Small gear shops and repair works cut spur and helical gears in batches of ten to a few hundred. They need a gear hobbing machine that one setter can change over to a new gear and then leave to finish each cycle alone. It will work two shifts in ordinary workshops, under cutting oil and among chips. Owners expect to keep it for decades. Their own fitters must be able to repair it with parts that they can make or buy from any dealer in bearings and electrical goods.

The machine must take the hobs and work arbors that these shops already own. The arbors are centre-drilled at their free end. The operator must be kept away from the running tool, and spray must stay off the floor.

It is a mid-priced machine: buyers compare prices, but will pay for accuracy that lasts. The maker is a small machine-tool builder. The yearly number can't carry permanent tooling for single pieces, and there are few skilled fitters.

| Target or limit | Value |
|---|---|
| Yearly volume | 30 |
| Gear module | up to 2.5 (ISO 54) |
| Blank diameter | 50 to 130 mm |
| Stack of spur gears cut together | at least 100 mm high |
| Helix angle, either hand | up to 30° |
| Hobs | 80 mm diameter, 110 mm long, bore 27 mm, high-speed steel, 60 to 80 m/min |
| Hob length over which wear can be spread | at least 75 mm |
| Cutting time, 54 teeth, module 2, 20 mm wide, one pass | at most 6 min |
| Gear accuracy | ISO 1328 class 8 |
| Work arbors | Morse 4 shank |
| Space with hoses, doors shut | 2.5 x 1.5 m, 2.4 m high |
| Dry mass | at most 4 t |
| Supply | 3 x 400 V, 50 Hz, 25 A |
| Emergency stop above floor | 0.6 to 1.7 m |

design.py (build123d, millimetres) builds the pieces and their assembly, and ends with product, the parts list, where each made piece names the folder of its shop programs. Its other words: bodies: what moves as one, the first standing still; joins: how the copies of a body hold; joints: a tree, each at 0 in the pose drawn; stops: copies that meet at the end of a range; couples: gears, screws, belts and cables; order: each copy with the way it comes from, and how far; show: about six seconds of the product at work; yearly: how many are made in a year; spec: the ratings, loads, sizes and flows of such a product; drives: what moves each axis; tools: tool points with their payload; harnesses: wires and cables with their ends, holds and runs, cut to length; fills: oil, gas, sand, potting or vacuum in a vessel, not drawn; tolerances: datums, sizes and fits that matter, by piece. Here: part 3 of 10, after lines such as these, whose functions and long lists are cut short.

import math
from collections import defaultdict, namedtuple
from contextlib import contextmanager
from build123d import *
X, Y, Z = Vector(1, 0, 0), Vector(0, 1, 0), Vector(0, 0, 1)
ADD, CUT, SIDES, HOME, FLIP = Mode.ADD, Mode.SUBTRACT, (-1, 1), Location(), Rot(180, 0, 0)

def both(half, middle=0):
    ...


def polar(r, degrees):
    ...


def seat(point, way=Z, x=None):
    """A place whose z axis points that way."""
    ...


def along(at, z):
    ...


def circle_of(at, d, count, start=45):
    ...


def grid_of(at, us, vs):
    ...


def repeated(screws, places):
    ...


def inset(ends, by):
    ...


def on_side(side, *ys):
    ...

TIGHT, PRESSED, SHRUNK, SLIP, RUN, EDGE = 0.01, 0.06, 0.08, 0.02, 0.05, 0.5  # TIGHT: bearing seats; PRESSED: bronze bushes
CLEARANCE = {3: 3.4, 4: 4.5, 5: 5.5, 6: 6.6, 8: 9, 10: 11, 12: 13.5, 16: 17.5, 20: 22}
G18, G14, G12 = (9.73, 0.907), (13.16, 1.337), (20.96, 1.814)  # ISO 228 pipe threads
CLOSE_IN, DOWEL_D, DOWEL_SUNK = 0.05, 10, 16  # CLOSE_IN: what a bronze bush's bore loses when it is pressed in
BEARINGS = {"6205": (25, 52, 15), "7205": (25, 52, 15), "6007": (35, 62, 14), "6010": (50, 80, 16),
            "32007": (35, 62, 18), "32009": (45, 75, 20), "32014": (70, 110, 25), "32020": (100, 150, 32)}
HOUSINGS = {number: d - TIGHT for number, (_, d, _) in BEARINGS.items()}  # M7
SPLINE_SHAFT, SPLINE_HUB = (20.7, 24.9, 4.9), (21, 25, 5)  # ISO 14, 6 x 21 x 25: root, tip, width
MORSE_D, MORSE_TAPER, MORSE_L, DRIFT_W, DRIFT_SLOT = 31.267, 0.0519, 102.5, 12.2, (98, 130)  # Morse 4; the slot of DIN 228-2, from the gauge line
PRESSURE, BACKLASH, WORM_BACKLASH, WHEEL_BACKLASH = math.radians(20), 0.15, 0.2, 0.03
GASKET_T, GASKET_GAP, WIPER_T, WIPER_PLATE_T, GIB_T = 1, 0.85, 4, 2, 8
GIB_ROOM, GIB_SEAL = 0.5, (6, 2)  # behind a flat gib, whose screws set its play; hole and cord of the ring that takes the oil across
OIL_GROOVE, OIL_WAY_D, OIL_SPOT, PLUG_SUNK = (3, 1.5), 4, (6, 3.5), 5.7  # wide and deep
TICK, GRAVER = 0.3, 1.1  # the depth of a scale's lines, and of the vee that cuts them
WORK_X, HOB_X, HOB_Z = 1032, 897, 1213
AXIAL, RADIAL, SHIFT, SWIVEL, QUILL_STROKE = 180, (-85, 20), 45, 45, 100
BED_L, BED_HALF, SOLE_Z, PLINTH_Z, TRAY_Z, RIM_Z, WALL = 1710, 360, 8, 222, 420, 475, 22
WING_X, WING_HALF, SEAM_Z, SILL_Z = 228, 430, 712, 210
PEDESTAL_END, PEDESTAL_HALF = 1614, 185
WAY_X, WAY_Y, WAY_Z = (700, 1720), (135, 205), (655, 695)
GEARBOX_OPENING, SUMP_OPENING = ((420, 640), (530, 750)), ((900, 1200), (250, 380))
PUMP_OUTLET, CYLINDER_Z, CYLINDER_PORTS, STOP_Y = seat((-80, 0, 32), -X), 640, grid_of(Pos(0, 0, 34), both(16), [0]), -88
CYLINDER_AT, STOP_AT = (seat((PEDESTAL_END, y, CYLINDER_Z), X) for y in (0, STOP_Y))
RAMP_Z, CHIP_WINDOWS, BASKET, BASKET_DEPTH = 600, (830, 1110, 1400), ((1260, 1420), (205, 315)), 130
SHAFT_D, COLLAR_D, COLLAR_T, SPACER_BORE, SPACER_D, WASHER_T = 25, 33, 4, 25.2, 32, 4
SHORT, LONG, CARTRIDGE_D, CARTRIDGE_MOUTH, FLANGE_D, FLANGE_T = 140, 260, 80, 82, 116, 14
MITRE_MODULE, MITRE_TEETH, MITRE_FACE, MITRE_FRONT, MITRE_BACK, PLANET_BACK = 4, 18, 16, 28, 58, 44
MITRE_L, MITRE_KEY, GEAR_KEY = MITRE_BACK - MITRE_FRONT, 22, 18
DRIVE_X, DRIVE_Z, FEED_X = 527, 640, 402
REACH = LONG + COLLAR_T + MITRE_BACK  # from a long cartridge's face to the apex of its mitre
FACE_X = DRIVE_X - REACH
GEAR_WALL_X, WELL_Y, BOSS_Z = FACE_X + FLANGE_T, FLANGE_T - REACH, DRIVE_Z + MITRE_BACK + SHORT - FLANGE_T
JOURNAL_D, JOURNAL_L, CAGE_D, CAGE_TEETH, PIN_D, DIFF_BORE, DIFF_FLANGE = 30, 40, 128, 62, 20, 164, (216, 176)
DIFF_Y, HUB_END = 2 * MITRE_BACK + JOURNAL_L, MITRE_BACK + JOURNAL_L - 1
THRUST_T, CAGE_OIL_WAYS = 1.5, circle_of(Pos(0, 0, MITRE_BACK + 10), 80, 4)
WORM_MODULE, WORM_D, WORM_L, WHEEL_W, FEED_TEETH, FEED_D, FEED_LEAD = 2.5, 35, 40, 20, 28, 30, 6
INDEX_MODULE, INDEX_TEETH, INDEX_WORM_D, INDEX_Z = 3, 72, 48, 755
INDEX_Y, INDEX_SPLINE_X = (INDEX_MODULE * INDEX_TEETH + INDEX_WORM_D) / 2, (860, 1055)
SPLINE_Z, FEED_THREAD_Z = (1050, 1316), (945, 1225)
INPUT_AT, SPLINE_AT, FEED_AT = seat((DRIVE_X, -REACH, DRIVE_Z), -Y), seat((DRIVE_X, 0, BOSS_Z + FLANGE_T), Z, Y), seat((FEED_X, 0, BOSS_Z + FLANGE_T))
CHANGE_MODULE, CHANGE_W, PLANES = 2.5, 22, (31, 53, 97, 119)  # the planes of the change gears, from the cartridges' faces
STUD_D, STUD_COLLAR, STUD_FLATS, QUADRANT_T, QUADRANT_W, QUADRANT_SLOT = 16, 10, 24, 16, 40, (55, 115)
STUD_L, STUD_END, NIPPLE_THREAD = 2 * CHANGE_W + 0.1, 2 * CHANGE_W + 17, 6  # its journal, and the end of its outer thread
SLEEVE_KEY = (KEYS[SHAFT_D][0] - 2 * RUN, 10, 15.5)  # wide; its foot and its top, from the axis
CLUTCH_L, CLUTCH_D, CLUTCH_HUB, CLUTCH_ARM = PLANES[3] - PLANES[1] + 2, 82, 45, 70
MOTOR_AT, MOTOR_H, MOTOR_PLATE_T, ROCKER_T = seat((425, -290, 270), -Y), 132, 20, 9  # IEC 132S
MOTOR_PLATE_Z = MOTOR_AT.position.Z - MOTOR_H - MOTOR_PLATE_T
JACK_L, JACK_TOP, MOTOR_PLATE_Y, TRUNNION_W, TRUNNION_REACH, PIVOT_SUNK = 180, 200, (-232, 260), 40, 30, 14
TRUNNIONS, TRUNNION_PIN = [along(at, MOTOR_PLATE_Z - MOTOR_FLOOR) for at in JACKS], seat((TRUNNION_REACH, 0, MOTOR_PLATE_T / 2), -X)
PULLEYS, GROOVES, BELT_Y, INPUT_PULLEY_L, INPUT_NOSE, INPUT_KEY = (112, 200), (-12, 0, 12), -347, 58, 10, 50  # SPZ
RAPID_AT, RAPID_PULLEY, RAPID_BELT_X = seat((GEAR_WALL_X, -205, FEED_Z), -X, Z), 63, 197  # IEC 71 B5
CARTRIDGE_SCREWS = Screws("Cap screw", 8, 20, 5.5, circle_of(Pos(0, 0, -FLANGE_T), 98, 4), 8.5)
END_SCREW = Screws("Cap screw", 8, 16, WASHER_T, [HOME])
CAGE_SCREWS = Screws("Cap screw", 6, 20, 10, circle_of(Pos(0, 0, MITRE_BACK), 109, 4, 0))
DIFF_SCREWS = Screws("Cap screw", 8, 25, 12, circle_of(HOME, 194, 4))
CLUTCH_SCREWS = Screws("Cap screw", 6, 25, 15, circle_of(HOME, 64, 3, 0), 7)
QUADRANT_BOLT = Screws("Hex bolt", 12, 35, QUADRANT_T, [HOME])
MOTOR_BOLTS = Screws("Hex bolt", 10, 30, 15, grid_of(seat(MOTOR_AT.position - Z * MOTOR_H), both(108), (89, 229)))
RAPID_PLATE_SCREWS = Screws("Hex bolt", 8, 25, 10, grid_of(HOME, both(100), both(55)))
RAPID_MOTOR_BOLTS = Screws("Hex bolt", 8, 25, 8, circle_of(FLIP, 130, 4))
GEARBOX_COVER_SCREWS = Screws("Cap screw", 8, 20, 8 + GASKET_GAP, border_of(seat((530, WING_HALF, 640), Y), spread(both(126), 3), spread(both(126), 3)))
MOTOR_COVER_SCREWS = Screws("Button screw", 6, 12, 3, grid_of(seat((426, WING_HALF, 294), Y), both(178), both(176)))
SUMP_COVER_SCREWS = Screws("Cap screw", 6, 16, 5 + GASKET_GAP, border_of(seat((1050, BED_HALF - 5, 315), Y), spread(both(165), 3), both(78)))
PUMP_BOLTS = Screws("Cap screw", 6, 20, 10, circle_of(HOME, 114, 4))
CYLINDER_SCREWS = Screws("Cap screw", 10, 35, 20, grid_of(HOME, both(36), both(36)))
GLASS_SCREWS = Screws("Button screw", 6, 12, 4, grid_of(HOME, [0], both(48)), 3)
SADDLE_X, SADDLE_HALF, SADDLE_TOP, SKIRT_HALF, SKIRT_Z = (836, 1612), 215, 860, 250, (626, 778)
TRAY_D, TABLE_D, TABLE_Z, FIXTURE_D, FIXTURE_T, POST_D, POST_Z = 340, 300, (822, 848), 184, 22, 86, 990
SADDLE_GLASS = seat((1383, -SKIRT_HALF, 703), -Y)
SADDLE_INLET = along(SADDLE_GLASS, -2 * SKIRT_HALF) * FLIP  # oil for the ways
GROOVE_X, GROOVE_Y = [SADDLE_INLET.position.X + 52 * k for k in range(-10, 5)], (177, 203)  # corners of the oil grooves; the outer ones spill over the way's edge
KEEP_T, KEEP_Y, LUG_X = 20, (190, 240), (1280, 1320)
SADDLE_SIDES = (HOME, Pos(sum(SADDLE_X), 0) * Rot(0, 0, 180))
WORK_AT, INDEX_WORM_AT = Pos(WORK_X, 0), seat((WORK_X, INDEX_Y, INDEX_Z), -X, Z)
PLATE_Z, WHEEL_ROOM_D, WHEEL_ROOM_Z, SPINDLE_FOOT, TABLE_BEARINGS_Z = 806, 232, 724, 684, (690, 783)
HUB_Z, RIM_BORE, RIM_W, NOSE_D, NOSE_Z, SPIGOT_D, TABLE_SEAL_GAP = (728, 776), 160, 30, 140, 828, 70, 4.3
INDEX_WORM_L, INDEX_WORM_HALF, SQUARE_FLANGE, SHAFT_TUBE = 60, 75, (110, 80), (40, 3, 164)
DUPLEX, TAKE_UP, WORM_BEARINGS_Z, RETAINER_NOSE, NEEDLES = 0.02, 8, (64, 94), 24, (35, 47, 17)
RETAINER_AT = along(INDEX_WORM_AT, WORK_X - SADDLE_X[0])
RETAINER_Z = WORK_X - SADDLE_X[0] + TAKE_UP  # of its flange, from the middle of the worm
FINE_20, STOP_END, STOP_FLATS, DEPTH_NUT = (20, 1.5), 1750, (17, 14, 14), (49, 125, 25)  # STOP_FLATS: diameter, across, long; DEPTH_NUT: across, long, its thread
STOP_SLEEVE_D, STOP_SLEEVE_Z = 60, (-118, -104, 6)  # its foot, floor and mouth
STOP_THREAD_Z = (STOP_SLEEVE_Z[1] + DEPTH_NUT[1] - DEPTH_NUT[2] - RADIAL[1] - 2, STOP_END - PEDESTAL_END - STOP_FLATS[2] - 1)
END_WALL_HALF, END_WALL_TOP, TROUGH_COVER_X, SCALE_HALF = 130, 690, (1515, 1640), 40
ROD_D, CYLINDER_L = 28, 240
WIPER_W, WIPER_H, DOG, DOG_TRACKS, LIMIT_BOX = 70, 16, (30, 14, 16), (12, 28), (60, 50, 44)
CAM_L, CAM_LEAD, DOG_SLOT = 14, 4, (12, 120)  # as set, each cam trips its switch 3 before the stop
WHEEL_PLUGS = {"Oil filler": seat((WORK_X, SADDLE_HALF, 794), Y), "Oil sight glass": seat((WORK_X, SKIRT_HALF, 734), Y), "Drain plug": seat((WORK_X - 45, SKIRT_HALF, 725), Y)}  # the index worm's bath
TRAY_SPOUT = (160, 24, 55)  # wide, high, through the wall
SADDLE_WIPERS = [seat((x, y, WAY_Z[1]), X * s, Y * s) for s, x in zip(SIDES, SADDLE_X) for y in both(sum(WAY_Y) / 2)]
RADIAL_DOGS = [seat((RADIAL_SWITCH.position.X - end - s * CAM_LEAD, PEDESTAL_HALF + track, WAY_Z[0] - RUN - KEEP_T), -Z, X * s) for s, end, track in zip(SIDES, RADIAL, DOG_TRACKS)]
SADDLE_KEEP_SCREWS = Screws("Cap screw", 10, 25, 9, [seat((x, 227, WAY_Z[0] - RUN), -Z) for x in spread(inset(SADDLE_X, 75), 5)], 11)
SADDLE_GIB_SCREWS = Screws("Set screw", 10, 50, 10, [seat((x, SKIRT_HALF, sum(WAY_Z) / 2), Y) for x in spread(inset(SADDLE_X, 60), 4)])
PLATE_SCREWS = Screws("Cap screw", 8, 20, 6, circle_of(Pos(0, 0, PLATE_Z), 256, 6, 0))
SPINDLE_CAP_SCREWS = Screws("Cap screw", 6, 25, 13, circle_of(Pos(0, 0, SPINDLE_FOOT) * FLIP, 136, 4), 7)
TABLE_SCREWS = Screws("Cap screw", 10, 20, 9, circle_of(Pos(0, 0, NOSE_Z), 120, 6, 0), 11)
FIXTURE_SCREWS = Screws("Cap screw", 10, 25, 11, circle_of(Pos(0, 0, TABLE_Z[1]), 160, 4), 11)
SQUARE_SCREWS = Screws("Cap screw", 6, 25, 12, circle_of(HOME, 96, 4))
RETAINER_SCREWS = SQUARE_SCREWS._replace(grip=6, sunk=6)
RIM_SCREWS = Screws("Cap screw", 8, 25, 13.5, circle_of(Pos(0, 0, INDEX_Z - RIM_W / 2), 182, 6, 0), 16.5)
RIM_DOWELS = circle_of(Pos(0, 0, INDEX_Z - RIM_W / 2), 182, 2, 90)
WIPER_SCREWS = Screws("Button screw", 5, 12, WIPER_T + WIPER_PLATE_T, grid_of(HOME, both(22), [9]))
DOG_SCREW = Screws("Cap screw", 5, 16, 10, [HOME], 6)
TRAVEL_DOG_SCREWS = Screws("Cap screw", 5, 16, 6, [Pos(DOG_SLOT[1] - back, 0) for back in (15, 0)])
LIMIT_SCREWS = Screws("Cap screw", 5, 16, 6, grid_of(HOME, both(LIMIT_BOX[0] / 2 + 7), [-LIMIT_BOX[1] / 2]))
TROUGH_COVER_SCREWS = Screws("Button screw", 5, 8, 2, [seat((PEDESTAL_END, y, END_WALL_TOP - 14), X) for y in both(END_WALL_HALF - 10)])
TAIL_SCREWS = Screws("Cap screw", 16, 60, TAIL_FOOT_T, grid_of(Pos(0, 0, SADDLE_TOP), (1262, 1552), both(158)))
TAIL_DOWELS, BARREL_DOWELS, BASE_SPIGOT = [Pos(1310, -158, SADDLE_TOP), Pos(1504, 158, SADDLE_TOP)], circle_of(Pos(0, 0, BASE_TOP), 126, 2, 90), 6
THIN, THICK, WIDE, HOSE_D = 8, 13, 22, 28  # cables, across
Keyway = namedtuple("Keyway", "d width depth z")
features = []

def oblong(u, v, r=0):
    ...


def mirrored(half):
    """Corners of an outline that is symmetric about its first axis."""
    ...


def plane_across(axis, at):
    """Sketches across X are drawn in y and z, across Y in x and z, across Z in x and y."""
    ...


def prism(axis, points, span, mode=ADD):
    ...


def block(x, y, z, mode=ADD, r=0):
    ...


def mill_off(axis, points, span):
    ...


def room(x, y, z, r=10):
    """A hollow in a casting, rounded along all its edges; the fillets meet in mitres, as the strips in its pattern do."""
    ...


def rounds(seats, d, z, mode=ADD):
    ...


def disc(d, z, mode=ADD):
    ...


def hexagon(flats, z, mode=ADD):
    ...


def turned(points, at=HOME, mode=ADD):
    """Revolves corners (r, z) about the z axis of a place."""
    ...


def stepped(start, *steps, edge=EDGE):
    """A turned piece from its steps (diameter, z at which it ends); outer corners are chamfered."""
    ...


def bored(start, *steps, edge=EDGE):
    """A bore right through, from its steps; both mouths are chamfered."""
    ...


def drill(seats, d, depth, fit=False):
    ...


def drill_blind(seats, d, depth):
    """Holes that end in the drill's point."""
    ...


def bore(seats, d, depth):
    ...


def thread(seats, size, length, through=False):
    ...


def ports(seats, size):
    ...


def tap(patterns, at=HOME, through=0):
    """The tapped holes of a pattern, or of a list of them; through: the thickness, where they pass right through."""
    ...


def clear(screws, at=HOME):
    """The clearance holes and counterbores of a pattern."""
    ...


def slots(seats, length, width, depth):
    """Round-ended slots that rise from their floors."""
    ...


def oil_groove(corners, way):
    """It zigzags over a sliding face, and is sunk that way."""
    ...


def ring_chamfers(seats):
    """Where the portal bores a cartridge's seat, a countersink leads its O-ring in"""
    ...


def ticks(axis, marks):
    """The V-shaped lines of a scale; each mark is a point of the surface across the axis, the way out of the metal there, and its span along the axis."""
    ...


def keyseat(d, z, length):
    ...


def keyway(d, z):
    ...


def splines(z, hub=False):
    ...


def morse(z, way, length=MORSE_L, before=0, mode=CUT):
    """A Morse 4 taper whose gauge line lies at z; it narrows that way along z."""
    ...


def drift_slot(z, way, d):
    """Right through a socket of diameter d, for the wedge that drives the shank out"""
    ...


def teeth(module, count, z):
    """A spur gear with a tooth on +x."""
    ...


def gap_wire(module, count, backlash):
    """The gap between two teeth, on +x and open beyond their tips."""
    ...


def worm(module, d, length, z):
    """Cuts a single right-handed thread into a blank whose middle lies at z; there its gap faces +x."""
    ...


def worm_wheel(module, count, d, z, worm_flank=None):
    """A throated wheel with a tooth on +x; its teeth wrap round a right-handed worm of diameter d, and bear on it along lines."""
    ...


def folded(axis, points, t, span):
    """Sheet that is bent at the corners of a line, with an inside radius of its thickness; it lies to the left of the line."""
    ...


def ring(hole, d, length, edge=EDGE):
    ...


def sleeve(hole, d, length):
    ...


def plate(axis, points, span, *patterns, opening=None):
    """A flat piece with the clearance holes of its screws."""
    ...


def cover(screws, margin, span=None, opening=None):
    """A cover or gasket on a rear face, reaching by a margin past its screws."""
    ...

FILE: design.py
def make_chip_basket():
    with BuildPart() as part:
        block(*(inset(ends, 3) for ends in BASKET), (TRAY_Z - BASKET_DEPTH, TRAY_Z), r=10)
        block(*(inset(ends, -8) for ends in BASKET), (TRAY_Z, TRAY_Z + 1), r=15)
        block(*(inset(ends, 4) for ends in BASKET), (TRAY_Z - BASKET_DEPTH + 1, TRAY_Z + 1), CUT, 9)
        rounds([seat((sum(BASKET[0]) / 2, 0, TRAY_Z - 6), Y)], 6, inset(BASKET[1], 3.5))
    return part.part


def make_gearbox_cover():
    return cover(GEARBOX_COVER_SCREWS, 12, (GASKET_GAP, GEARBOX_COVER_SCREWS.grip))


def make_gearbox_gasket():
    return cover(GEARBOX_COVER_SCREWS, 12, (0, GASKET_T), GEARBOX_OPENING)


def make_sump_cover():
    return cover(SUMP_COVER_SCREWS, 12, (GASKET_GAP, SUMP_COVER_SCREWS.grip))


def make_sump_gasket():
    return cover(SUMP_COVER_SCREWS, 12, (0, GASKET_T), SUMP_OPENING)


def make_motor_cover():
    """The motor's fan draws through these slots and blows out through the louvres."""
    with BuildPart() as part:
        add(cover(MOTOR_COVER_SCREWS, 11))
        with BuildSketch(plane_across(Y, WING_HALF)):
            with Locations((MOTOR_AT.position.X, MOTOR_AT.position.Z)), GridLocations(130, 18, 2, 12):
                SlotOverall(110, 8)
        extrude(amount=-MOTOR_COVER_SCREWS.grip, mode=CUT)
    return part.part


def make_level_glass(length):
    t = GLASS_SCREWS.grip + GLASS_SCREWS.sunk
    with BuildPart() as part:
        block(both(11), both(length / 2 + 12), (0, t), r=10)
        block(both(5), both(length / 2 - 10), (t - 2, t), CUT, 4)
        clear(GLASS_SCREWS._replace(seats=grid_of(HOME, [0], both(length / 2))))
    return part.part


def make_coolant_pump():
    with BuildPart() as part:
        stepped(-370, (86, -310), (50, 0), (130, PUMP_BOLTS.grip), (70, 50), (96, 175), edge=2)
        block((-80, -40), both(30), (100, 160), r=4)
        rounds([PUMP_OUTLET], HOSE_D, (-80, 0))
        clear(PUMP_BOLTS)
    return part.part


# -------------------- shafts and their cartridges
def cartridge(length):
    _, d, width = BEARINGS["6205"]
    with BuildPart() as part:
        stepped(-length, (CARTRIDGE_D - SLIP, -FLANGE_T - 12), (CARTRIDGE_D - 5, -FLANGE_T - 8), (CARTRIDGE_D - SLIP, -FLANGE_T), (FLANGE_D - RUN, 0))
        bored(-length, (d - TIGHT, width - length), (44, -width - 8), (47, -width), (d - TIGHT, 0))
        clear(CARTRIDGE_SCREWS)
    return part.part


def make_long_cartridge():
    return cartridge(LONG)


def make_short_cartridge():
    return cartridge(SHORT)


def make_long_bearing_spacer():
    return ring(SPACER_BORE, SPACER_D, LONG - 2 * BEARINGS["6205"][2])


def make_short_bearing_spacer():
    return ring(SPACER_BORE, SPACER_D, SHORT - 2 * BEARINGS["6205"][2])


def make_end_washer():
    return ring(CLEARANCE[END_SCREW.d], 32, WASHER_T)


def tap_end(z, way):
    thread([seat(Z * z, Z * way)], END_SCREW.d, 14)


def outer_steps(length, stub):
    """Collar, bearing seats and outer end of a shaft; it ends short of its hubs, so that the end screw clamps them."""
    return (COLLAR_D, -length), (SHAFT_D + TIGHT, -1), (SHAFT_D - SLIP, stub - EDGE)


def mitre_shaft(length, stub, key_z, key_length):
    back = -length - COLLAR_T
    with BuildPart() as part:
        stepped(back - MITRE_L + EDGE, (SHAFT_D - SLIP, back), *outer_steps(length, stub))
        keyseat(SHAFT_D, back - MITRE_L / 2, MITRE_KEY)
        keyseat(SHAFT_D, key_z, key_length)
        tap_end(back - MITRE_L + EDGE, -1)
        tap_end(stub - EDGE, 1)
    return part.part


def make_input_shaft():
    return mitre_shaft(LONG, INPUT_PULLEY_L, INPUT_PULLEY_L / 2, INPUT_KEY)


def make_index_driver_shaft():
    return mitre_shaft(LONG, PLANES[1] + CHANGE_W, PLANES[1] + CHANGE_W / 2, GEAR_KEY)


def make_swivel_shaft():
    return mitre_shaft(SHORT, MITRE_L, MITRE_L / 2, MITRE_KEY)


def upright_shaft(*steps):
    """It hangs by its collar on the upper bearing, and is clamped from below."""
    foot = EDGE - SHORT - MITRE_L
    stepped(foot, (SHAFT_D - SLIP, 1 - SHORT), (SHAFT_D + TIGHT, 0), (COLLAR_D, 10), *steps)
    keyseat(SHAFT_D, -SHORT - MITRE_L / 2, MITRE_KEY)
    tap_end(foot, -1)


def make_spline_shaft():
    start, end = (z - SPLINE_AT.position.Z for z in SPLINE_Z)
    with BuildPart() as part:
        upright_shaft((SPLINE_SHAFT[1], start - 5), (20, start), (SPLINE_SHAFT[1], end), (20, end + 3))
        splines((start, end))
    return part.part


def make_feed_screw():
    start, end = (z - FEED_AT.position.Z for z in FEED_THREAD_Z)
    with BuildPart() as part:
        upright_shaft((FEED_D, start - 12), (FEED_D - FEED_LEAD - 1, start), (FEED_D, end))
    return part.part


def make_index_shaft():
    stub, (start, end) = PLANES[3] + CHANGE_W, (FACE_X - x for x in INDEX_SPLINE_X)
    with BuildPart() as part:
        stepped(end - 3, (20, end), (SPLINE_SHAFT[1], start), (20, start + 5), (SPLINE_SHAFT[1], -LONG - COLLAR_T), *outer_steps(LONG, stub))
        splines((end, start))
        for plane in (PLANES[0], PLANES[3]):
            keyseat(SHAFT_D, plane + CHANGE_W / 2, GEAR_KEY)
        tap_end(stub - EDGE, 1)
    return part.part


def worm_shaft(length, x, stub, planes):
    start, end = both(WORM_L / 2, FACE_X - x)
    with BuildPart() as part:
        stepped(start, (WORM_D + 2 * WORM_MODULE, end), (28, -length - COLLAR_T), *outer_steps(length, stub))
        worm(WORM_MODULE, WORM_D, WORM_L, FACE_X - x)
        for plane in planes:
            keyseat(SHAFT_D, plane + CHANGE_W / 2, GEAR_KEY)
        tap_end(stub - EDGE, 1)
    return part.part


def make_feed_worm():
    return worm_shaft(SHORT, FEED_X, PLANES[1] + CLUTCH_L, [(PLANES[0] - CHANGE_W) / 2, *PLANES[:2]])


def make_lead_worm():
    return worm_shaft(LONG, DRIVE_X, PLANES[1] + CHANGE_W, PLANES[1:2])


def make_feed_wheel():
    with BuildPart() as part:
        worm_wheel(WORM_MODULE, FEED_TEETH, WORM_D, (0, WHEEL_W))
        stepped(WHEEL_W - 1, (44, MITRE_L - 2), (COLLAR_D, MITRE_L))
        bored(0, (SHAFT_D, MITRE_L))
        keyway(SHAFT_D, (0, MITRE_L))
    return part.part


# -------------------- mitre gears and differential
def mitre(*hub):
    """Straight bevel teeth with their apex at the origin, a tooth on +x and a gap on +y; hub: the corners behind them."""
    cone = MITRE_MODULE * MITRE_TEETH / math.sqrt(2)
    toe = 1 - MITRE_FACE / cone
    corner = lambda share, height: (share * (cone + height) / math.sqrt(2), share * (cone - height) / math.sqrt(2))
    heel = sum(corner(1, 0))
    turned([(0, MITRE_FRONT), (toe * heel - MITRE_FRONT, MITRE_FRONT), corner(toe, MITRE_MODULE), corner(1, MITRE_MODULE),
            (corner(1, MITRE_MODULE)[0], corner(1, MITRE_MODULE)[1] + 1), (heel + 1 - hub[0][1], hub[0][1]), *hub])
    back_cone = Plane((0, 0, heel), x_dir=(1, 0, -1), z_dir=(1, 0, 1))
    sections = [back_cone.from_local_coords(gap_wire(MITRE_MODULE * share, MITRE_TEETH * math.sqrt(2), 0.2 * share)).translate(Z * heel * (share - 1)) for share in (toe - 0.06, 1.06)]
    gap = Solid.make_loft(sections, ruled=True)
    add([gap.rotate(Axis.Z, (k + 0.5) * 360 / MITRE_TEETH) for k in range(MITRE_TEETH)], mode=CUT)


def make_mitre_gear():
    with BuildPart() as part:
        mitre((22, 43), (22, MITRE_BACK - 2), (COLLAR_D / 2, MITRE_BACK - 2), (COLLAR_D / 2, MITRE_BACK - 0.3), (COLLAR_D / 2 - 0.3, MITRE_BACK), (0, MITRE_BACK))
        bored(MITRE_FRONT, (SHAFT_D, MITRE_BACK))
        keyway(SHAFT_D, (MITRE_FRONT, MITRE_BACK))
    return part.part


def make_planet():
    with BuildPart() as part:
        mitre((0, PLANET_BACK))
        bored(MITRE_FRONT, (PIN_D + 3, PLANET_BACK))
    return part.part


def make_planet_bush():
    """Its flange takes the planet's thrust."""
    length = PLANET_BACK - MITRE_FRONT - EDGE
    with BuildPart() as part:
        disc(PIN_D + 3, (0, length))
        disc(30, (length, length + THRUST_T))
        disc(PIN_D, (0, length + THRUST_T), CUT)
    return part.part


def make_planet_pin():
    return ring(0, PIN_D - RUN, CAGE_D - 2)


def make_sun_shaft():
    end = JOURNAL_L / 2 + MITRE_L - EDGE
    with BuildPart() as part:
        stepped(-end, (SHAFT_D - SLIP, -JOURNAL_L / 2), (JOURNAL_D - RUN, JOURNAL_L / 2), (SHAFT_D - SLIP, end))
        for s in SIDES:
            keyseat(SHAFT_D, s * (JOURNAL_L + MITRE_L) / 2, MITRE_KEY)
            tap_end(s * end, s)
    return part.part


def make_sun_bush():
    """A groove leads the oil along its bore."""
    length = JOURNAL_L - 0.2
    with BuildPart() as part:
        stepped(0, (38 + PRESSED, length))
        bored(0, (JOURNAL_D + CLOSE_IN, length))
        features.append(Keyway(JOURNAL_D, 4, 1, (0, length)))
        block((0, JOURNAL_D / 2 + 1), both(2), (0, length), CUT)
    return part.part


def make_differential_cage():
    with BuildPart() as part:
        stepped(-MITRE_BACK, (CAGE_D - 1, -WHEEL_W / 2), (CAGE_D + 0.08, WHEEL_W / 2), (CAGE_D + 8, WHEEL_W / 2 + 8), (CAGE_D - 1, MITRE_BACK))
        block(both(PLANET_BACK + THRUST_T + 0.1), both(PLANET_BACK + THRUST_T + 0.1), both(MITRE_BACK), CUT, 12)
        bore([seat(Y * (CAGE_D / 2 + 4), Y)], PIN_D, CAGE_D + 8)
        tap(repeated(CAGE_SCREWS, (HOME, FLIP)))
    return part.part


def make_cage_hub():
    hole, _, width = BEARINGS["6010"]
    with BuildPart() as part:
        stepped(MITRE_BACK, (CAGE_D - 1, MITRE_BACK + CAGE_SCREWS.grip), (58, HUB_END - width), (hole + TIGHT, HUB_END))
        bored(MITRE_BACK, (38, HUB_END))
        clear(CAGE_SCREWS)
        drill(CAGE_OIL_WAYS, 12, CAGE_SCREWS.grip)  # the gearbox's oil stands in the cage
    return part.part


def make_cage_wheel():
    """Shrunk on the cage, where it also shuts in the planets' pin."""
    with BuildPart() as part:
        worm_wheel(WORM_MODULE, CAGE_TEETH, WORM_D, both(WHEEL_W / 2))
        bored(-WHEEL_W / 2, (CAGE_D, WHEEL_W / 2))
    return part.part


def make_differential_plate():
    with BuildPart() as part:
        stepped(-10, (DIFF_BORE - SLIP, 0), (DIFF_FLANGE[0], DIFF_SCREWS.grip))
        bored(-10, (HOUSINGS["6010"], 6), (72, DIFF_SCREWS.grip))
        block(both(DIFF_FLANGE[1] / 2), both(DIFF_FLANGE[1] / 2), both(20), Mode.INTERSECT)
        clear(DIFF_SCREWS)
    return part.part


# -------------------- change gears and feed clutch
def change_gear(count):
    with BuildPart() as part:
        teeth(CHANGE_MODULE, count, (1, CHANGE_W - 1))
        stepped(0, (44, CHANGE_W))
        bored(0, (SHAFT_D, CHANGE_W))
        keyway(SHAFT_D, (0, CHANGE_W))
    return part.part


def make_change_gear_24():
    return change_gear(24)


def make_change_gear_40():
    return change_gear(40)


def make_change_gear_60():
    return change_gear(60)


def make_change_gear_72():
    return change_gear(72)


def make_clutch_gear():
    with BuildPart() as part:
        teeth(CHANGE_MODULE, 72, (1, CHANGE_W - 1))
        stepped(0, (CLUTCH_D, CHANGE_W))
        bored(0, (CLUTCH_HUB, CHANGE_W))
        clear(CLUTCH_SCREWS)
    return part.part


def make_short_collar():
    return ring(SHAFT_D, COLLAR_D, PLANES[0])


def make_middle_collar():
    return ring(SHAFT_D, COLLAR_D, PLANES[1])


def keyed_collar(length):
    with BuildPart() as part:
        stepped(0, (40, length))
        bored(0, (SHAFT_D, length))
        keyway(SHAFT_D, (0, length))
    return part.part


def make_long_collar():
    """Its keyway passes over the feed gear's key, so that the index gear behind it can be changed."""
    return keyed_collar(PLANES[3] - PLANES[1])


def make_idler_collar():
    return keyed_collar(CHANGE_W)


def make_quadrant():
    with BuildPart() as part:
        block((-QUADRANT_W / 2, QUADRANT_SLOT[1] + 12), both(QUADRANT_W / 2), (0, QUADRANT_T), r=12)
        slots([Pos(sum(QUADRANT_SLOT) / 2, 0)], QUADRANT_SLOT[1] - QUADRANT_SLOT[0], 12.5, QUADRANT_T)
        clear(QUADRANT_BOLT)
    return part.part


def make_gear_stud():
    """Grease from the nipple in its end comes out in a groove under the sleeve."""
    end, middle = Pos(0, 0, STUD_END), seat((STUD_D / 2, 0, CHANGE_W), X, Z)
    with BuildPart() as part:
        stepped(-STUD_COLLAR - QUADRANT_T - 14, (12, -STUD_COLLAR - 4), (9, -STUD_COLLAR), (30, -0.1), (STUD_D - RUN, STUD_L), (9, STUD_L + 2.5), (12, STUD_END))
        block(both(STUD_FLATS / 2), both(20), both(STUD_END), Mode.INTERSECT)
        thread([end], NIPPLE_THREAD, 7)
        drill([end], OIL_WAY_D, STUD_END - CHANGE_W)
        drill([middle * Pos(2, 0)], 2.5, STUD_D / 2)
        slots([along(middle, -1)], 2 * CHANGE_W - 10, OIL_GROOVE[0], 1)
    return part.part


def make_stud_washer():
    return ring(12.5, 30, WASHER_T)


def make_grease_nipple():
    with BuildPart() as part:
        disc(NIPPLE_THREAD, (-5.5, 0))
        hexagon(7, (0, 3))
        turned([(0, -5.5), (1, -5.5), (1, 2), (3, 3), (0, 3)], mode=CUT)
    return part.part


def make_gear_sleeve():
    """It runs on the stud, and its key couples two change gears."""
    width, foot, top = SLEEVE_KEY
    with BuildPart() as part:
        turned(oblong((0, (SHAFT_D - SLIP) / 2), (0, 2 * CHANGE_W)))
        block((foot, top), both(SHAFT_D / 2), (0, 2 * CHANGE_W), CUT)  # flats beside the key, where the cutter runs
        block((0, top), both(width / 2), (0, 2 * CHANGE_W))
        bored(0, (STUD_D, 2 * CHANGE_W))
    return part.part


def make_clutch_rotor():
    """The feed takes 2 Nm at 8 kN."""
    with BuildPart() as part:
        stepped(0, (40, 20), (CLUTCH_D, 30), (35, CLUTCH_L))
        bored(0, (SHAFT_D, CLUTCH_L))
        keyway(SHAFT_D, (0, CLUTCH_L))
    return part.part


def make_clutch_armature():
    face = PLANES[2] - PLANES[1]
    with BuildPart() as part:
        stepped(30.2, (CLUTCH_D, face), (CLUTCH_HUB - SLIP, CLUTCH_L - 1))
        disc(35 + RUN, (0, CLUTCH_L), CUT)
        rounds(CLUTCH_SCREWS.seats, CLUTCH_SCREWS.d, (face - 12, face), CUT)
    return part.part


def make_clutch_coil():
    with BuildPart() as part:
        stepped(2, (CLUTCH_D, 19.8))
        block((0, CLUTCH_ARM + 10), both(10), (4, 8))
        disc(40 + RUN, (0, 20), CUT)
        rounds([Pos(CLUTCH_ARM, 0)], 8, (4, 8), CUT)
    return part.part


# -------------------- motors and belts
def pulley(d, hole, length, grooves, hub, nose=0):
    """SPZ grooves on a datum diameter d; the hub bears on the shaft's shoulder or bearing, and its nose stands out before the rim."""
    stepped(0, (hub, 2), (d + 4, length - nose), *[(2 * hole, length)] * bool(nose))
    for z in grooves:
        turned([(d / 2 + 2, z - 4.9), (d / 2 + 2, z + 4.9), (d / 2 - 9, z + 1.3), (d / 2 - 9, z - 1.3)], mode=CUT)
    bored(0, (hole, length))
    keyway(hole, (0, length))


def make_motor_pulley():
    with BuildPart() as part:
        pulley(PULLEYS[0], 38, 80.5, [MOTOR_AT.position.Y - BELT_Y + z for z in GROOVES], 60)
    return part.part


def make_input_pulley():
    with BuildPart() as part:
        pulley(PULLEYS[1], SHAFT_D, INPUT_PULLEY_L, [-REACH - BELT_Y + z for z in GROOVES], COLLAR_D, INPUT_NOSE)
        drill(circle_of(Pos(0, 0, INPUT_PULLEY_L - INPUT_NOSE), 116, 6, 30), 25, INPUT_PULLEY_L - INPUT_NOSE)
    return part.part


def make_rapid_motor_pulley():
    with BuildPart() as part:
        pulley(RAPID_PULLEY, 14, 30.5, [GEAR_WALL_X - RAPID_BELT_X], 26)
    return part.part


def make_feed_worm_pulley():
    with BuildPart() as part:
        pulley(RAPID_PULLEY, SHAFT_D, PLANES[0], [FACE_X - RAPID_BELT_X], COLLAR_D)
    return part.part


def make_motor_pulley_washer():
    return ring(CLEARANCE[12], 50, 8)


def make_rapid_pulley_washer():
    return ring(CLEARANCE[5], 20, 4)


def make_belt(small, large, distance):
    """An SPZ belt round a pulley at the origin and a larger one on +x."""
    lean = math.degrees(math.acos((small - large) / 2 / distance))

    def loop(height, z):
        a, b = ([Vector(x, 0, z) + Vector(polar(d / 2 + height, angle)) for angle in (lean, middle, -lean)] for d, x, middle in ((small, 0, 180), (large, distance, 0)))
        return Face(Wire([Edge.make_three_point_arc(*a), Edge.make_line(a[2], b[2]), Edge.make_three_point_arc(*b[::-1]), Edge.make_line(b[0], a[0])]))

    with BuildPart() as part:
        extrude(loop(2, -4.9), 9.8, dir=Z)
        loft([loop(height, z) for height, z in ((2, -4.9), (-6, -2.28), (-6, 2.28), (2, 4.9))], ruled=True, mode=CUT)
    return part.part


def finned_case(d, z, count, depth=10):
    disc(d - 2 * depth, z)
    with Locations(Z * sum(z) / 2), PolarLocations(d / 2 - depth, count):
        Box(2 * depth, 3, z[1] - z[0])


def make_main_motor():
    """IEC 132S on feet, with its brake under the cowl. It is wired on the bench; its z axis points along the shaft and its y axis up."""
    with BuildPart() as part:
        finned_case(250, (-290, -45), 28, 14)
        stepped(-480, (256, -290), (200, -45), (224, -20), (110, -6), edge=5)
        for s in SIDES:
            block(on_side(s, 60, 124), (-MOTOR_H, MOTOR_BOLTS.grip - MOTOR_H), (-250, -68))
            block(on_side(s, 60, 76), (-MOTOR_H, -70), (-250, -68))
        block(both(55), (100, 168), (-200, -90), r=6)
        disc(45 + RUN, (-60, 0), CUT)
        clear(MOTOR_BOLTS, MOTOR_AT.inverse())
    return part.part

def make_motor_shaft(d, length, key_length, screw):
    with BuildPart() as part:
        stepped(-59.9, (d + 7, 0), (d, length))
        keyseat(d, length / 2, key_length)
        disc(screw, (length - 2.5 * screw, length), CUT)
    return part.part


def make_rapid_motor():
    with BuildPart() as part:
        finned_case(124, (-160, -40), 20, 8)
        stepped(-240, (126, -160), (96, -RAPID_MOTOR_BOLTS.grip), (160, 0), (110 - SLIP, 3.5))
        block((-78, -50), both(28), (-130, -60), r=4)
        disc(80, (-2, 4), CUT)
        disc(21 + RUN, (-60, 0), CUT)
        clear(RAPID_MOTOR_BOLTS)
    return part.part


def make_motor_plate():
    with BuildPart() as part:
        block(both(160, MOTOR_AT.position.X), MOTOR_PLATE_Y, (MOTOR_PLATE_Z, MOTOR_PLATE_Z + MOTOR_PLATE_T), r=5)
        bore([at * TRUNNION_PIN for at in TRUNNIONS], DOWEL_D, PIVOT_SUNK + 1)
        tap(MOTOR_BOLTS, through=MOTOR_PLATE_T)
    return part.part


def make_trunnion():
    """Two nuts clamp it on its stud, and the plate's pin turns in it."""
    with BuildPart() as part:
        block((-TRUNNION_W / 2, TRUNNION_REACH - 1), both(TRUNNION_W / 2), (0, MOTOR_PLATE_T))
        drill([Pos(0, 0, MOTOR_PLATE_T)], 22, MOTOR_PLATE_T)
        drill([along(TRUNNION_PIN, 1) * FLIP], DOWEL_D + 0.1, PIVOT_SUNK + 1)
    return part.part


def make_rapid_motor_plate():
    """Its slots take up the belt."""
    t = RAPID_PLATE_SCREWS.grip
    with BuildPart() as part:
        block(both(116), both(88), (0, t), r=12)
        bore([Pos(0, 0, t)], 110, t)
        slots([at * Rot(0, 0, 90) for at in RAPID_PLATE_SCREWS.seats], 17, CLEARANCE[8], t)
        thread(circle_of(Pos(0, 0, t), 130, 4), RAPID_MOTOR_BOLTS.d, t, True)
    return part.part


# -------------------- saddle and table
def saddle_casting():
    with BuildPart() as part:
        half = [(SADDLE_TOP, SADDLE_HALF), (SKIRT_Z[1], SADDLE_HALF), (SKIRT_Z[1], SKIRT_HALF, 30), (SKIRT_Z[0], SKIRT_HALF), (SKIRT_Z[0], KEEP_Y[1] + 1), (WAY_Z[0] - RUN, KEEP_Y[1] + 1)]
        prism(X, [(p[1], p[0], *p[2:]) for p in mirrored(half)], SADDLE_X)
        block(SADDLE_X, (-WAY_Y[1] - SLIP, WAY_Y[1] + GIB_T), (SKIRT_Z[0], WAY_Z[1]), CUT)
        # Spindle boss, the lug for cylinder and stop rod, and two cored cells
        rounds([WORK_AT], 160, (SPINDLE_FOOT, WAY_Z[1]))
        prism(Y, [(LUG_X[0] - 45, WAY_Z[1]), (LUG_X[0], CYLINDER_Z - 25), (LUG_X[1], CYLINDER_Z - 25), (LUG_X[1], WAY_Z[1])], (STOP_Y - 25, 30))
        for x in ((1220, 1395), (1415, SADDLE_X[1] - WALL)):
            room(x, both(135), (WAY_Z[1] + WALL, SADDLE_TOP - WALL), 20)
            block(inset(x, 35), both(80), (SADDLE_TOP - WALL - 1, SADDLE_TOP), CUT, 30)
    return part.part


def make_saddle(casting=None):
    top, foot = along(WORK_AT, SADDLE_TOP), along(WORK_AT, SPINDLE_FOOT) * FLIP
    with BuildPart() as part:
        add(casting or saddle_casting())
        bore([top], TRAY_D, SADDLE_TOP - PLATE_Z)
        bore([top], WHEEL_ROOM_D, SADDLE_TOP - WHEEL_ROOM_Z)
        bore([foot], HOUSINGS["32014"], TABLE_BEARINGS_Z[0] + BEARINGS["32014"][2] - SPINDLE_FOOT)
        bore([foot], 100, WHEEL_ROOM_Z - SPINDLE_FOOT)
        bore(TAIL_DOWELS, DOWEL_D, DOWEL_SUNK)
        for d, past in ((72, -NEEDLES[2] - 10), (NEEDLES[1] - TIGHT, 0), (38, TAKE_UP + 2)):
            bore([RETAINER_AT], d, WORK_X + INDEX_WORM_HALF - SADDLE_X[0] + past)
        bore([RETAINER_AT], CARTRIDGE_D, 27)
        ring_chamfers([RETAINER_AT])
        bore([RETAINER_AT], 30, INDEX_SPLINE_X[1] - RADIAL[0] - SADDLE_X[0] + 10)
        slots([seat((SADDLE_X[0] + TRAY_SPOUT[2], 0, PLATE_Z + 1 + TRAY_SPOUT[1] / 2), -X)], *TRAY_SPOUT)
        ports([SADDLE_GLASS, *WHEEL_PLUGS.values()], G12)
        for at in WHEEL_PLUGS.values():
            drill([at], 12, at.position.Y - INDEX_Y)
        ports([SADDLE_INLET], G18)
        drill([SADDLE_INLET], 6, 2 * SKIRT_HALF)
        drill([seat((SADDLE_INLET.position.X, y, WAY_Z[1]), -Z) for y in both(GROOVE_Y[0])], OIL_WAY_D, 8)
        for s in SIDES:
            oil_groove([(x, s * GROOVE_Y[k % 2], WAY_Z[1]) for k, x in enumerate(GROOVE_X)], Z)
        thread([along(at, LUG_X[1] - PEDESTAL_END) for at in (CYLINDER_AT, STOP_AT)], FINE_20, 28)
        tap(SADDLE_GIB_SCREWS, through=SKIRT_HALF - WAY_Y[1] - GIB_T)
        tap([repeated(SADDLE_KEEP_SCREWS, SADDLE_SIDES), repeated(WIPER_SCREWS, SADDLE_WIPERS), TAIL_SCREWS])
        for screws, at in ((PLATE_SCREWS, WORK_AT), (SPINDLE_CAP_SCREWS, WORK_AT), (RETAINER_SCREWS, RETAINER_AT)):
            tap(screws, at)
    return part.part


def dimples(screws, depth):
    """Seats in a gib for the ends of its set screws."""
    drill_blind([along(at, screws.grip - screws.length + depth) for at in screws.seats], screws.d + 0.5, depth - 0.5)


def make_saddle_gib():
    with BuildPart() as part:
        block(SADDLE_X, (WAY_Y[1] + SLIP, WAY_Y[1] + GIB_T - GIB_ROOM), inset(WAY_Z, 2.5))
        oil_groove([(x, WAY_Y[1] + SLIP, (WAY_Z[0] + 10, WAY_Z[1] - 3)[k % 2]) for k, x in enumerate(GROOVE_X)], Y)
        dimples(SADDLE_GIB_SCREWS, 3 - GIB_ROOM)
    return part.part


def make_saddle_keep_plate():
    with BuildPart() as part:
        block(SADDLE_X, KEEP_Y, (WAY_Z[0] - RUN - KEEP_T, WAY_Z[0] - RUN))
        oil_groove([(x, (KEEP_Y[0] + 4, WAY_Y[1])[k % 2], WAY_Z[0] - RUN) for k, x in enumerate(GROOVE_X)], -Z)
        clear(SADDLE_KEEP_SCREWS)
        tap(repeated(TRAVEL_DOG_SCREWS, RADIAL_DOGS))
    return part.part


def make_way_wiper():
    return plate(Z, oblong(both(WIPER_W / 2), (-0.3, WIPER_H)), (0, WIPER_T), WIPER_SCREWS)


def make_wiper_plate():
    return plate(Z, oblong(both(WIPER_W / 2), (2, WIPER_H), 2), (WIPER_T, WIPER_SCREWS.grip), WIPER_SCREWS)


def make_door_tag():
    return plate(Z, oblong(both(DOG[0] / 2), both(DOG[1] / 2)), (0, DOG[2]), DOG_SCREW)


def make_travel_dog():
    """The setter slides it along its slot to suit the work."""
    start, end = inset(DOG_SLOT, -4)
    with BuildPart() as part:
        block((0, end + 5), both(DOG[1] / 2), (0, TRAVEL_DOG_SCREWS.grip))
        block(both(CAM_L / 2), both(DOG[1] / 2), (0, DOG[2]))
        slots([Pos((start + end) / 2, 0)], end - start, CLEARANCE[TRAVEL_DOG_SCREWS.d], TRAVEL_DOG_SCREWS.grip)
    return part.part


def make_limit_switch():
    """Two inductive heads look along +y, each at its own track of dogs."""
    length, width, height = LIMIT_BOX
    with BuildPart() as part:
        block(both(length / 2), (-width, 0), (0, height), r=4)
        block(both(length / 2 + 14), both(10, -width / 2), (0, LIMIT_SCREWS.grip), r=4)
        clear(LIMIT_SCREWS)
    return part.part


def duplex_flank(side):
    """Lead and pressure angle of one flank of the index worm's gap, and how far its root lies from the gap's middle. Both flanks have the wheel's base pitch."""
    stretch, r = 1 - side * DUPLEX / 2, INDEX_MODULE * INDEX_TEETH / 2
    angle = math.acos(math.cos(PRESSURE) / stretch)
    rolled = math.pi / 2 / INDEX_TEETH + math.tan(PRESSURE) - PRESSURE + angle
    return math.pi * INDEX_MODULE * stretch, angle, r * stretch * rolled - (r + 1.25 * INDEX_MODULE) * math.tan(angle)


def duplex_gap(turn):
    """One turn of the gap, counted from the worm's middle, where it faces +x."""
    root, edges = INDEX_WORM_D / 2 - 1.25 * INDEX_MODULE, []
    for s in SIDES:
        lead, angle, half = duplex_flank(s)
        edges += [Edge.make_helix(lead, lead, root + high, (0, 0, turn * lead + s * (half + high * math.tan(angle)))) for high in (0, 2.45 * INDEX_MODULE)[::s]]
    sides = [Face.make_surface_from_curves(a, b) for a, b in zip(edges, edges[1:] + edges[:1])]
    return Solid(Shell([*sides, *(Face(Wire.make_polygon([edge @ end for edge in edges])) for end in (0, 1))])).fix()


def make_index_worm():
    """Its thin end slides in a needle bearing; two tapered bearings in the retainer locate it."""
    hole, _, width = BEARINGS["32007"]
    nut = WORM_BEARINGS_Z[1] + width
    with BuildPart() as part:
        stepped(-INDEX_WORM_HALF, (NEEDLES[0] - TIGHT, NEEDLES[2] + TAKE_UP + 2 - INDEX_WORM_HALF), (40, -INDEX_WORM_L / 2), (INDEX_WORM_D + 2 * INDEX_MODULE, INDEX_WORM_L / 2),
                (40, WORM_BEARINGS_Z[0]), (hole + TIGHT, nut - 3), (32, nut), (hole, nut + 10))
        for turn in range(-4, 4):
            add(duplex_gap(turn), mode=CUT)
        drill([along(FLIP, INDEX_WORM_HALF)], 26, INDEX_WORM_HALF + 10)
        drill([Pos(0, 0, nut + 10)], 26, nut + 10 - INDEX_WORM_HALF)
        splines((10, INDEX_WORM_HALF), hub=True)
    return part.part


def square_flange(at=HOME, screws=SQUARE_SCREWS):
    block(both(SQUARE_FLANGE[1] / 2), both(SQUARE_FLANGE[1] / 2), both(300), Mode.INTERSECT)
    clear(screws, at)


def make_worm_retainer():
    """The lock nut preloads the worm's bearings against its web, and its seal slides on the shaft tube."""
    (foot, web), width, face = WORM_BEARINGS_Z, BEARINGS["32007"][2], RETAINER_Z + SQUARE_SCREWS.grip
    with BuildPart() as part:
        stepped(foot, (72 - SLIP, RETAINER_Z - 26), (CARTRIDGE_D - RUN, RETAINER_Z - 22), (CARTRIDGE_D - 5, RETAINER_Z - 18), (CARTRIDGE_D - RUN, RETAINER_Z),
                (SQUARE_FLANGE[0], face), (72, face + RETAINER_NOSE))
        bored(foot, (HOUSINGS["32007"], foot + width), (55, web), (HOUSINGS["32007"], web + width), (63, face + RETAINER_NOSE))
        square_flange(Pos(0, 0, RETAINER_Z), RETAINER_SCREWS)
    return part.part


def make_worm_spacer():
    """Ground as a set of four."""
    return ring(CLEARANCE[RETAINER_SCREWS.d], 12, TAKE_UP)


def make_shaft_tube():
    d, wall, length = SHAFT_TUBE
    return sleeve(d - 2 * wall, d, length)


def make_work_spindle():
    """Hollow, so that chips and coolant fall through."""
    foot = SPINDLE_FOOT - 21
    with BuildPart() as part:
        stepped(foot, (65, foot + 13), (70, TABLE_BEARINGS_Z[0]), (66, TABLE_BEARINGS_Z[0] + 3), (70 + TIGHT, HUB_Z[0] - 8), (85 + SHRUNK, HUB_Z[1]),
                (100 + 2 * TIGHT, TABLE_BEARINGS_Z[1] + BEARINGS["32020"][2]), (NOSE_D - SLIP, NOSE_Z))
        bored(foot, (40, NOSE_Z))
        keyseat(85, sum(HUB_Z) / 2, 36)
        tap(TABLE_SCREWS, through=NOSE_Z - TABLE_BEARINGS_Z[1] - BEARINGS["32020"][2])
    return part.part


def make_bearing_plate():
    top = TABLE_Z[0] - 2
    with BuildPart() as part:
        stepped(HUB_Z[1] + 1, (WHEEL_ROOM_D - SLIP, PLATE_Z), (280, PLATE_Z + PLATE_SCREWS.grip), (236, top))
        bored(HUB_Z[1] + 1, (138, TABLE_BEARINGS_Z[1]), (HOUSINGS["32020"], TABLE_Z[0] - TABLE_SEAL_GAP), (170, top))
        clear(PLATE_SCREWS)
    return part.part


def make_index_wheel_hub():
    low, high = both(RIM_W / 2, INDEX_Z)
    with BuildPart() as part:
        stepped(HUB_Z[0], (202, low), (RIM_BORE + SHRUNK, high), (120, HUB_Z[1]))
        bored(HUB_Z[0], (85, HUB_Z[1]))
        keyway(85, HUB_Z)
        tap(RIM_SCREWS, through=low - HUB_Z[0])
        bore(RIM_DOWELS, DOWEL_D, low - HUB_Z[0])
    return part.part


def make_index_wheel_rim():
    """Shrunk, screwed and dowelled on its hub."""
    low, high = both(RIM_W / 2, INDEX_Z)
    with BuildPart() as part:
        worm_wheel(INDEX_MODULE, INDEX_TEETH, INDEX_WORM_D, (low, high), duplex_flank)
        bored(low, (RIM_BORE, high))
        clear(RIM_SCREWS)
        bore([along(at, RIM_W) for at in RIM_DOWELS], DOWEL_D, RIM_W)
    return part.part


def make_spindle_cap():
    foot = SPINDLE_FOOT - SPINDLE_CAP_SCREWS.grip - SPINDLE_CAP_SCREWS.sunk
    with BuildPart() as part:
        stepped(foot, (156, SPINDLE_FOOT))
        bored(foot, (85, foot + 10), (100, SPINDLE_FOOT))
        clear(SPINDLE_CAP_SCREWS)
    return part.part


def make_table():
    """Its rim hangs over the bearing plate as a labyrinth."""
    with BuildPart() as part:
        stepped(PLATE_Z + 6, (TABLE_D, TABLE_Z[1]), edge=1.5)
        bored(PLATE_Z + 6, (283, TABLE_Z[0]), (NOSE_D, NOSE_Z), (SPIGOT_D, TABLE_Z[1]))
        clear(TABLE_SCREWS)
        tap(FIXTURE_SCREWS)  # blind: the seal runs on the face below
    return part.part


def make_fixture():
    """Its Morse 4 socket takes the arbor of each job, which carries the blank up into the hob's stroke and under the tail centre."""
    foot = TABLE_Z[1] - 10
    with BuildPart() as part:
        stepped(foot, (SPIGOT_D - SLIP, TABLE_Z[1]), (FIXTURE_D, TABLE_Z[1] + FIXTURE_T), (POST_D, POST_Z), edge=1.5)
        morse(POST_Z, -1, MORSE_L + 4)
        drift_slot((TABLE_Z[1] + FIXTURE_T + 1, POST_Z - DRIFT_SLOT[0] + 3), X, POST_D)
        drill([seat(Z * foot, -Z)], 22, POST_Z - foot)
        clear(FIXTURE_SCREWS)
    return part.part


def make_radial_cylinder():
    with BuildPart() as part:
        stepped(-CYLINDER_L, (70, 0), edge=2)
        block(both(48), both(48), (0, CYLINDER_SCREWS.grip), r=8)
        disc(ROD_D + RUN, (-CYLINDER_L, -20), CUT)
        clear(CYLINDER_SCREWS)
        rounds(CYLINDER_PORTS, 18, (-20, 0))
    return part.part


def make_radial_piston_rod():
    shoulder = LUG_X[1] - PEDESTAL_END
    with BuildPart() as part:
        stepped(shoulder - 25, (FINE_20[0], shoulder), (ROD_D, -20 - RADIAL[1]))
    return part.part


def make_stop_rod():
    """A spanner on its flats draws its shoulder tight against the saddle's lug, and holds it while the nuts are set."""
    shoulder, (start, end), (d, across, length), tip = LUG_X[1] - PEDESTAL_END, STOP_THREAD_Z, STOP_FLATS, STOP_END - PEDESTAL_END
    with BuildPart() as part:
        stepped(shoulder - 25, (FINE_20[0], shoulder - 3), (17.5, shoulder), (ROD_D, start - 3), (17.5, start), (FINE_20[0], end), (d, tip))
        for s in SIDES:
            mill_off(Y, oblong(on_side(s, across / 2, d), (tip - length, tip + 1)), both(d))
    return part.part


def make_stop_sleeve():
    """The line on its flange is the index of the depth nut."""
    foot, floor, mouth = STOP_SLEEVE_Z
    with BuildPart() as part:
        stepped(foot, (STOP_SLEEVE_D - EDGE, -28), (STOP_SLEEVE_D + PRESSED, 0), (STOP_SLEEVE_D + 8, mouth))
        bored(foot, (ROD_D + 2, floor), (DEPTH_NUT[0] + 1, mouth))
        slots([seat((0, STOP_SLEEVE_D / 2 - EDGE, mouth - TICK), Z, Y)], 10, 1, TICK)
    return part.part


def make_depth_nut():
    """One tick is 0.1 mm of depth."""
    d, length, threaded = DEPTH_NUT
    with BuildPart() as part:
        stepped(0, (d, length), edge=1)
        drill([FLIP], ROD_D + 2, length - threaded)
        thread([Pos(0, 0, length)], FINE_20, threaded, True)
        ticks(Z, [(polar(d / 2, angle), polar(1, angle), (length - threaded, length + 1)) for angle in range(90, 450, 24)])
        drill([seat((*polar(d / 2, angle), length - 7), Vector(polar(1, angle)), Z) for angle in range(30, 360, 72)], 6, 8)
    return part.part


def scale_lines():
    """Millimetres of centre distance, read at the saddle's end: the place and length of each line."""
    return [(SADDLE_X[1] + k, 4 if (WORK_X - HOB_X + k) % 5 else 7 if (WORK_X - HOB_X + k) % 10 else 10) for k in range(RADIAL[0], RADIAL[1] + 1)]


def make_trough_cover():
    """It closes the trough that the saddle lays bare as it feeds in"""
    t, top = TROUGH_COVER_SCREWS.grip, END_WALL_TOP + TROUGH_COVER_SCREWS.grip
    with BuildPart() as part:
        prism(Z, mirrored([(TROUGH_COVER_X[0], END_WALL_HALF, 4), (PEDESTAL_END - 2 * t, END_WALL_HALF), (PEDESTAL_END - 2 * t, SCALE_HALF), (TROUGH_COVER_X[1], SCALE_HALF, 4)]), (END_WALL_TOP, top))
        for at in TROUGH_COVER_SCREWS.seats:
            folded(Y, [(PEDESTAL_END - 10, END_WALL_TOP), (PEDESTAL_END, END_WALL_TOP), (PEDESTAL_END, at.position.Z - 8)], t, both(10, at.position.Y))
        with BuildSketch(Plane.XY.offset(top)):
            for x, length in scale_lines():
                with Locations((x, 2 - SCALE_HALF + length / 2)):
                    Rectangle(0.16, length)
        extrude(amount=-TICK, mode=CUT)
        clear(TROUGH_COVER_SCREWS)
    return part.part
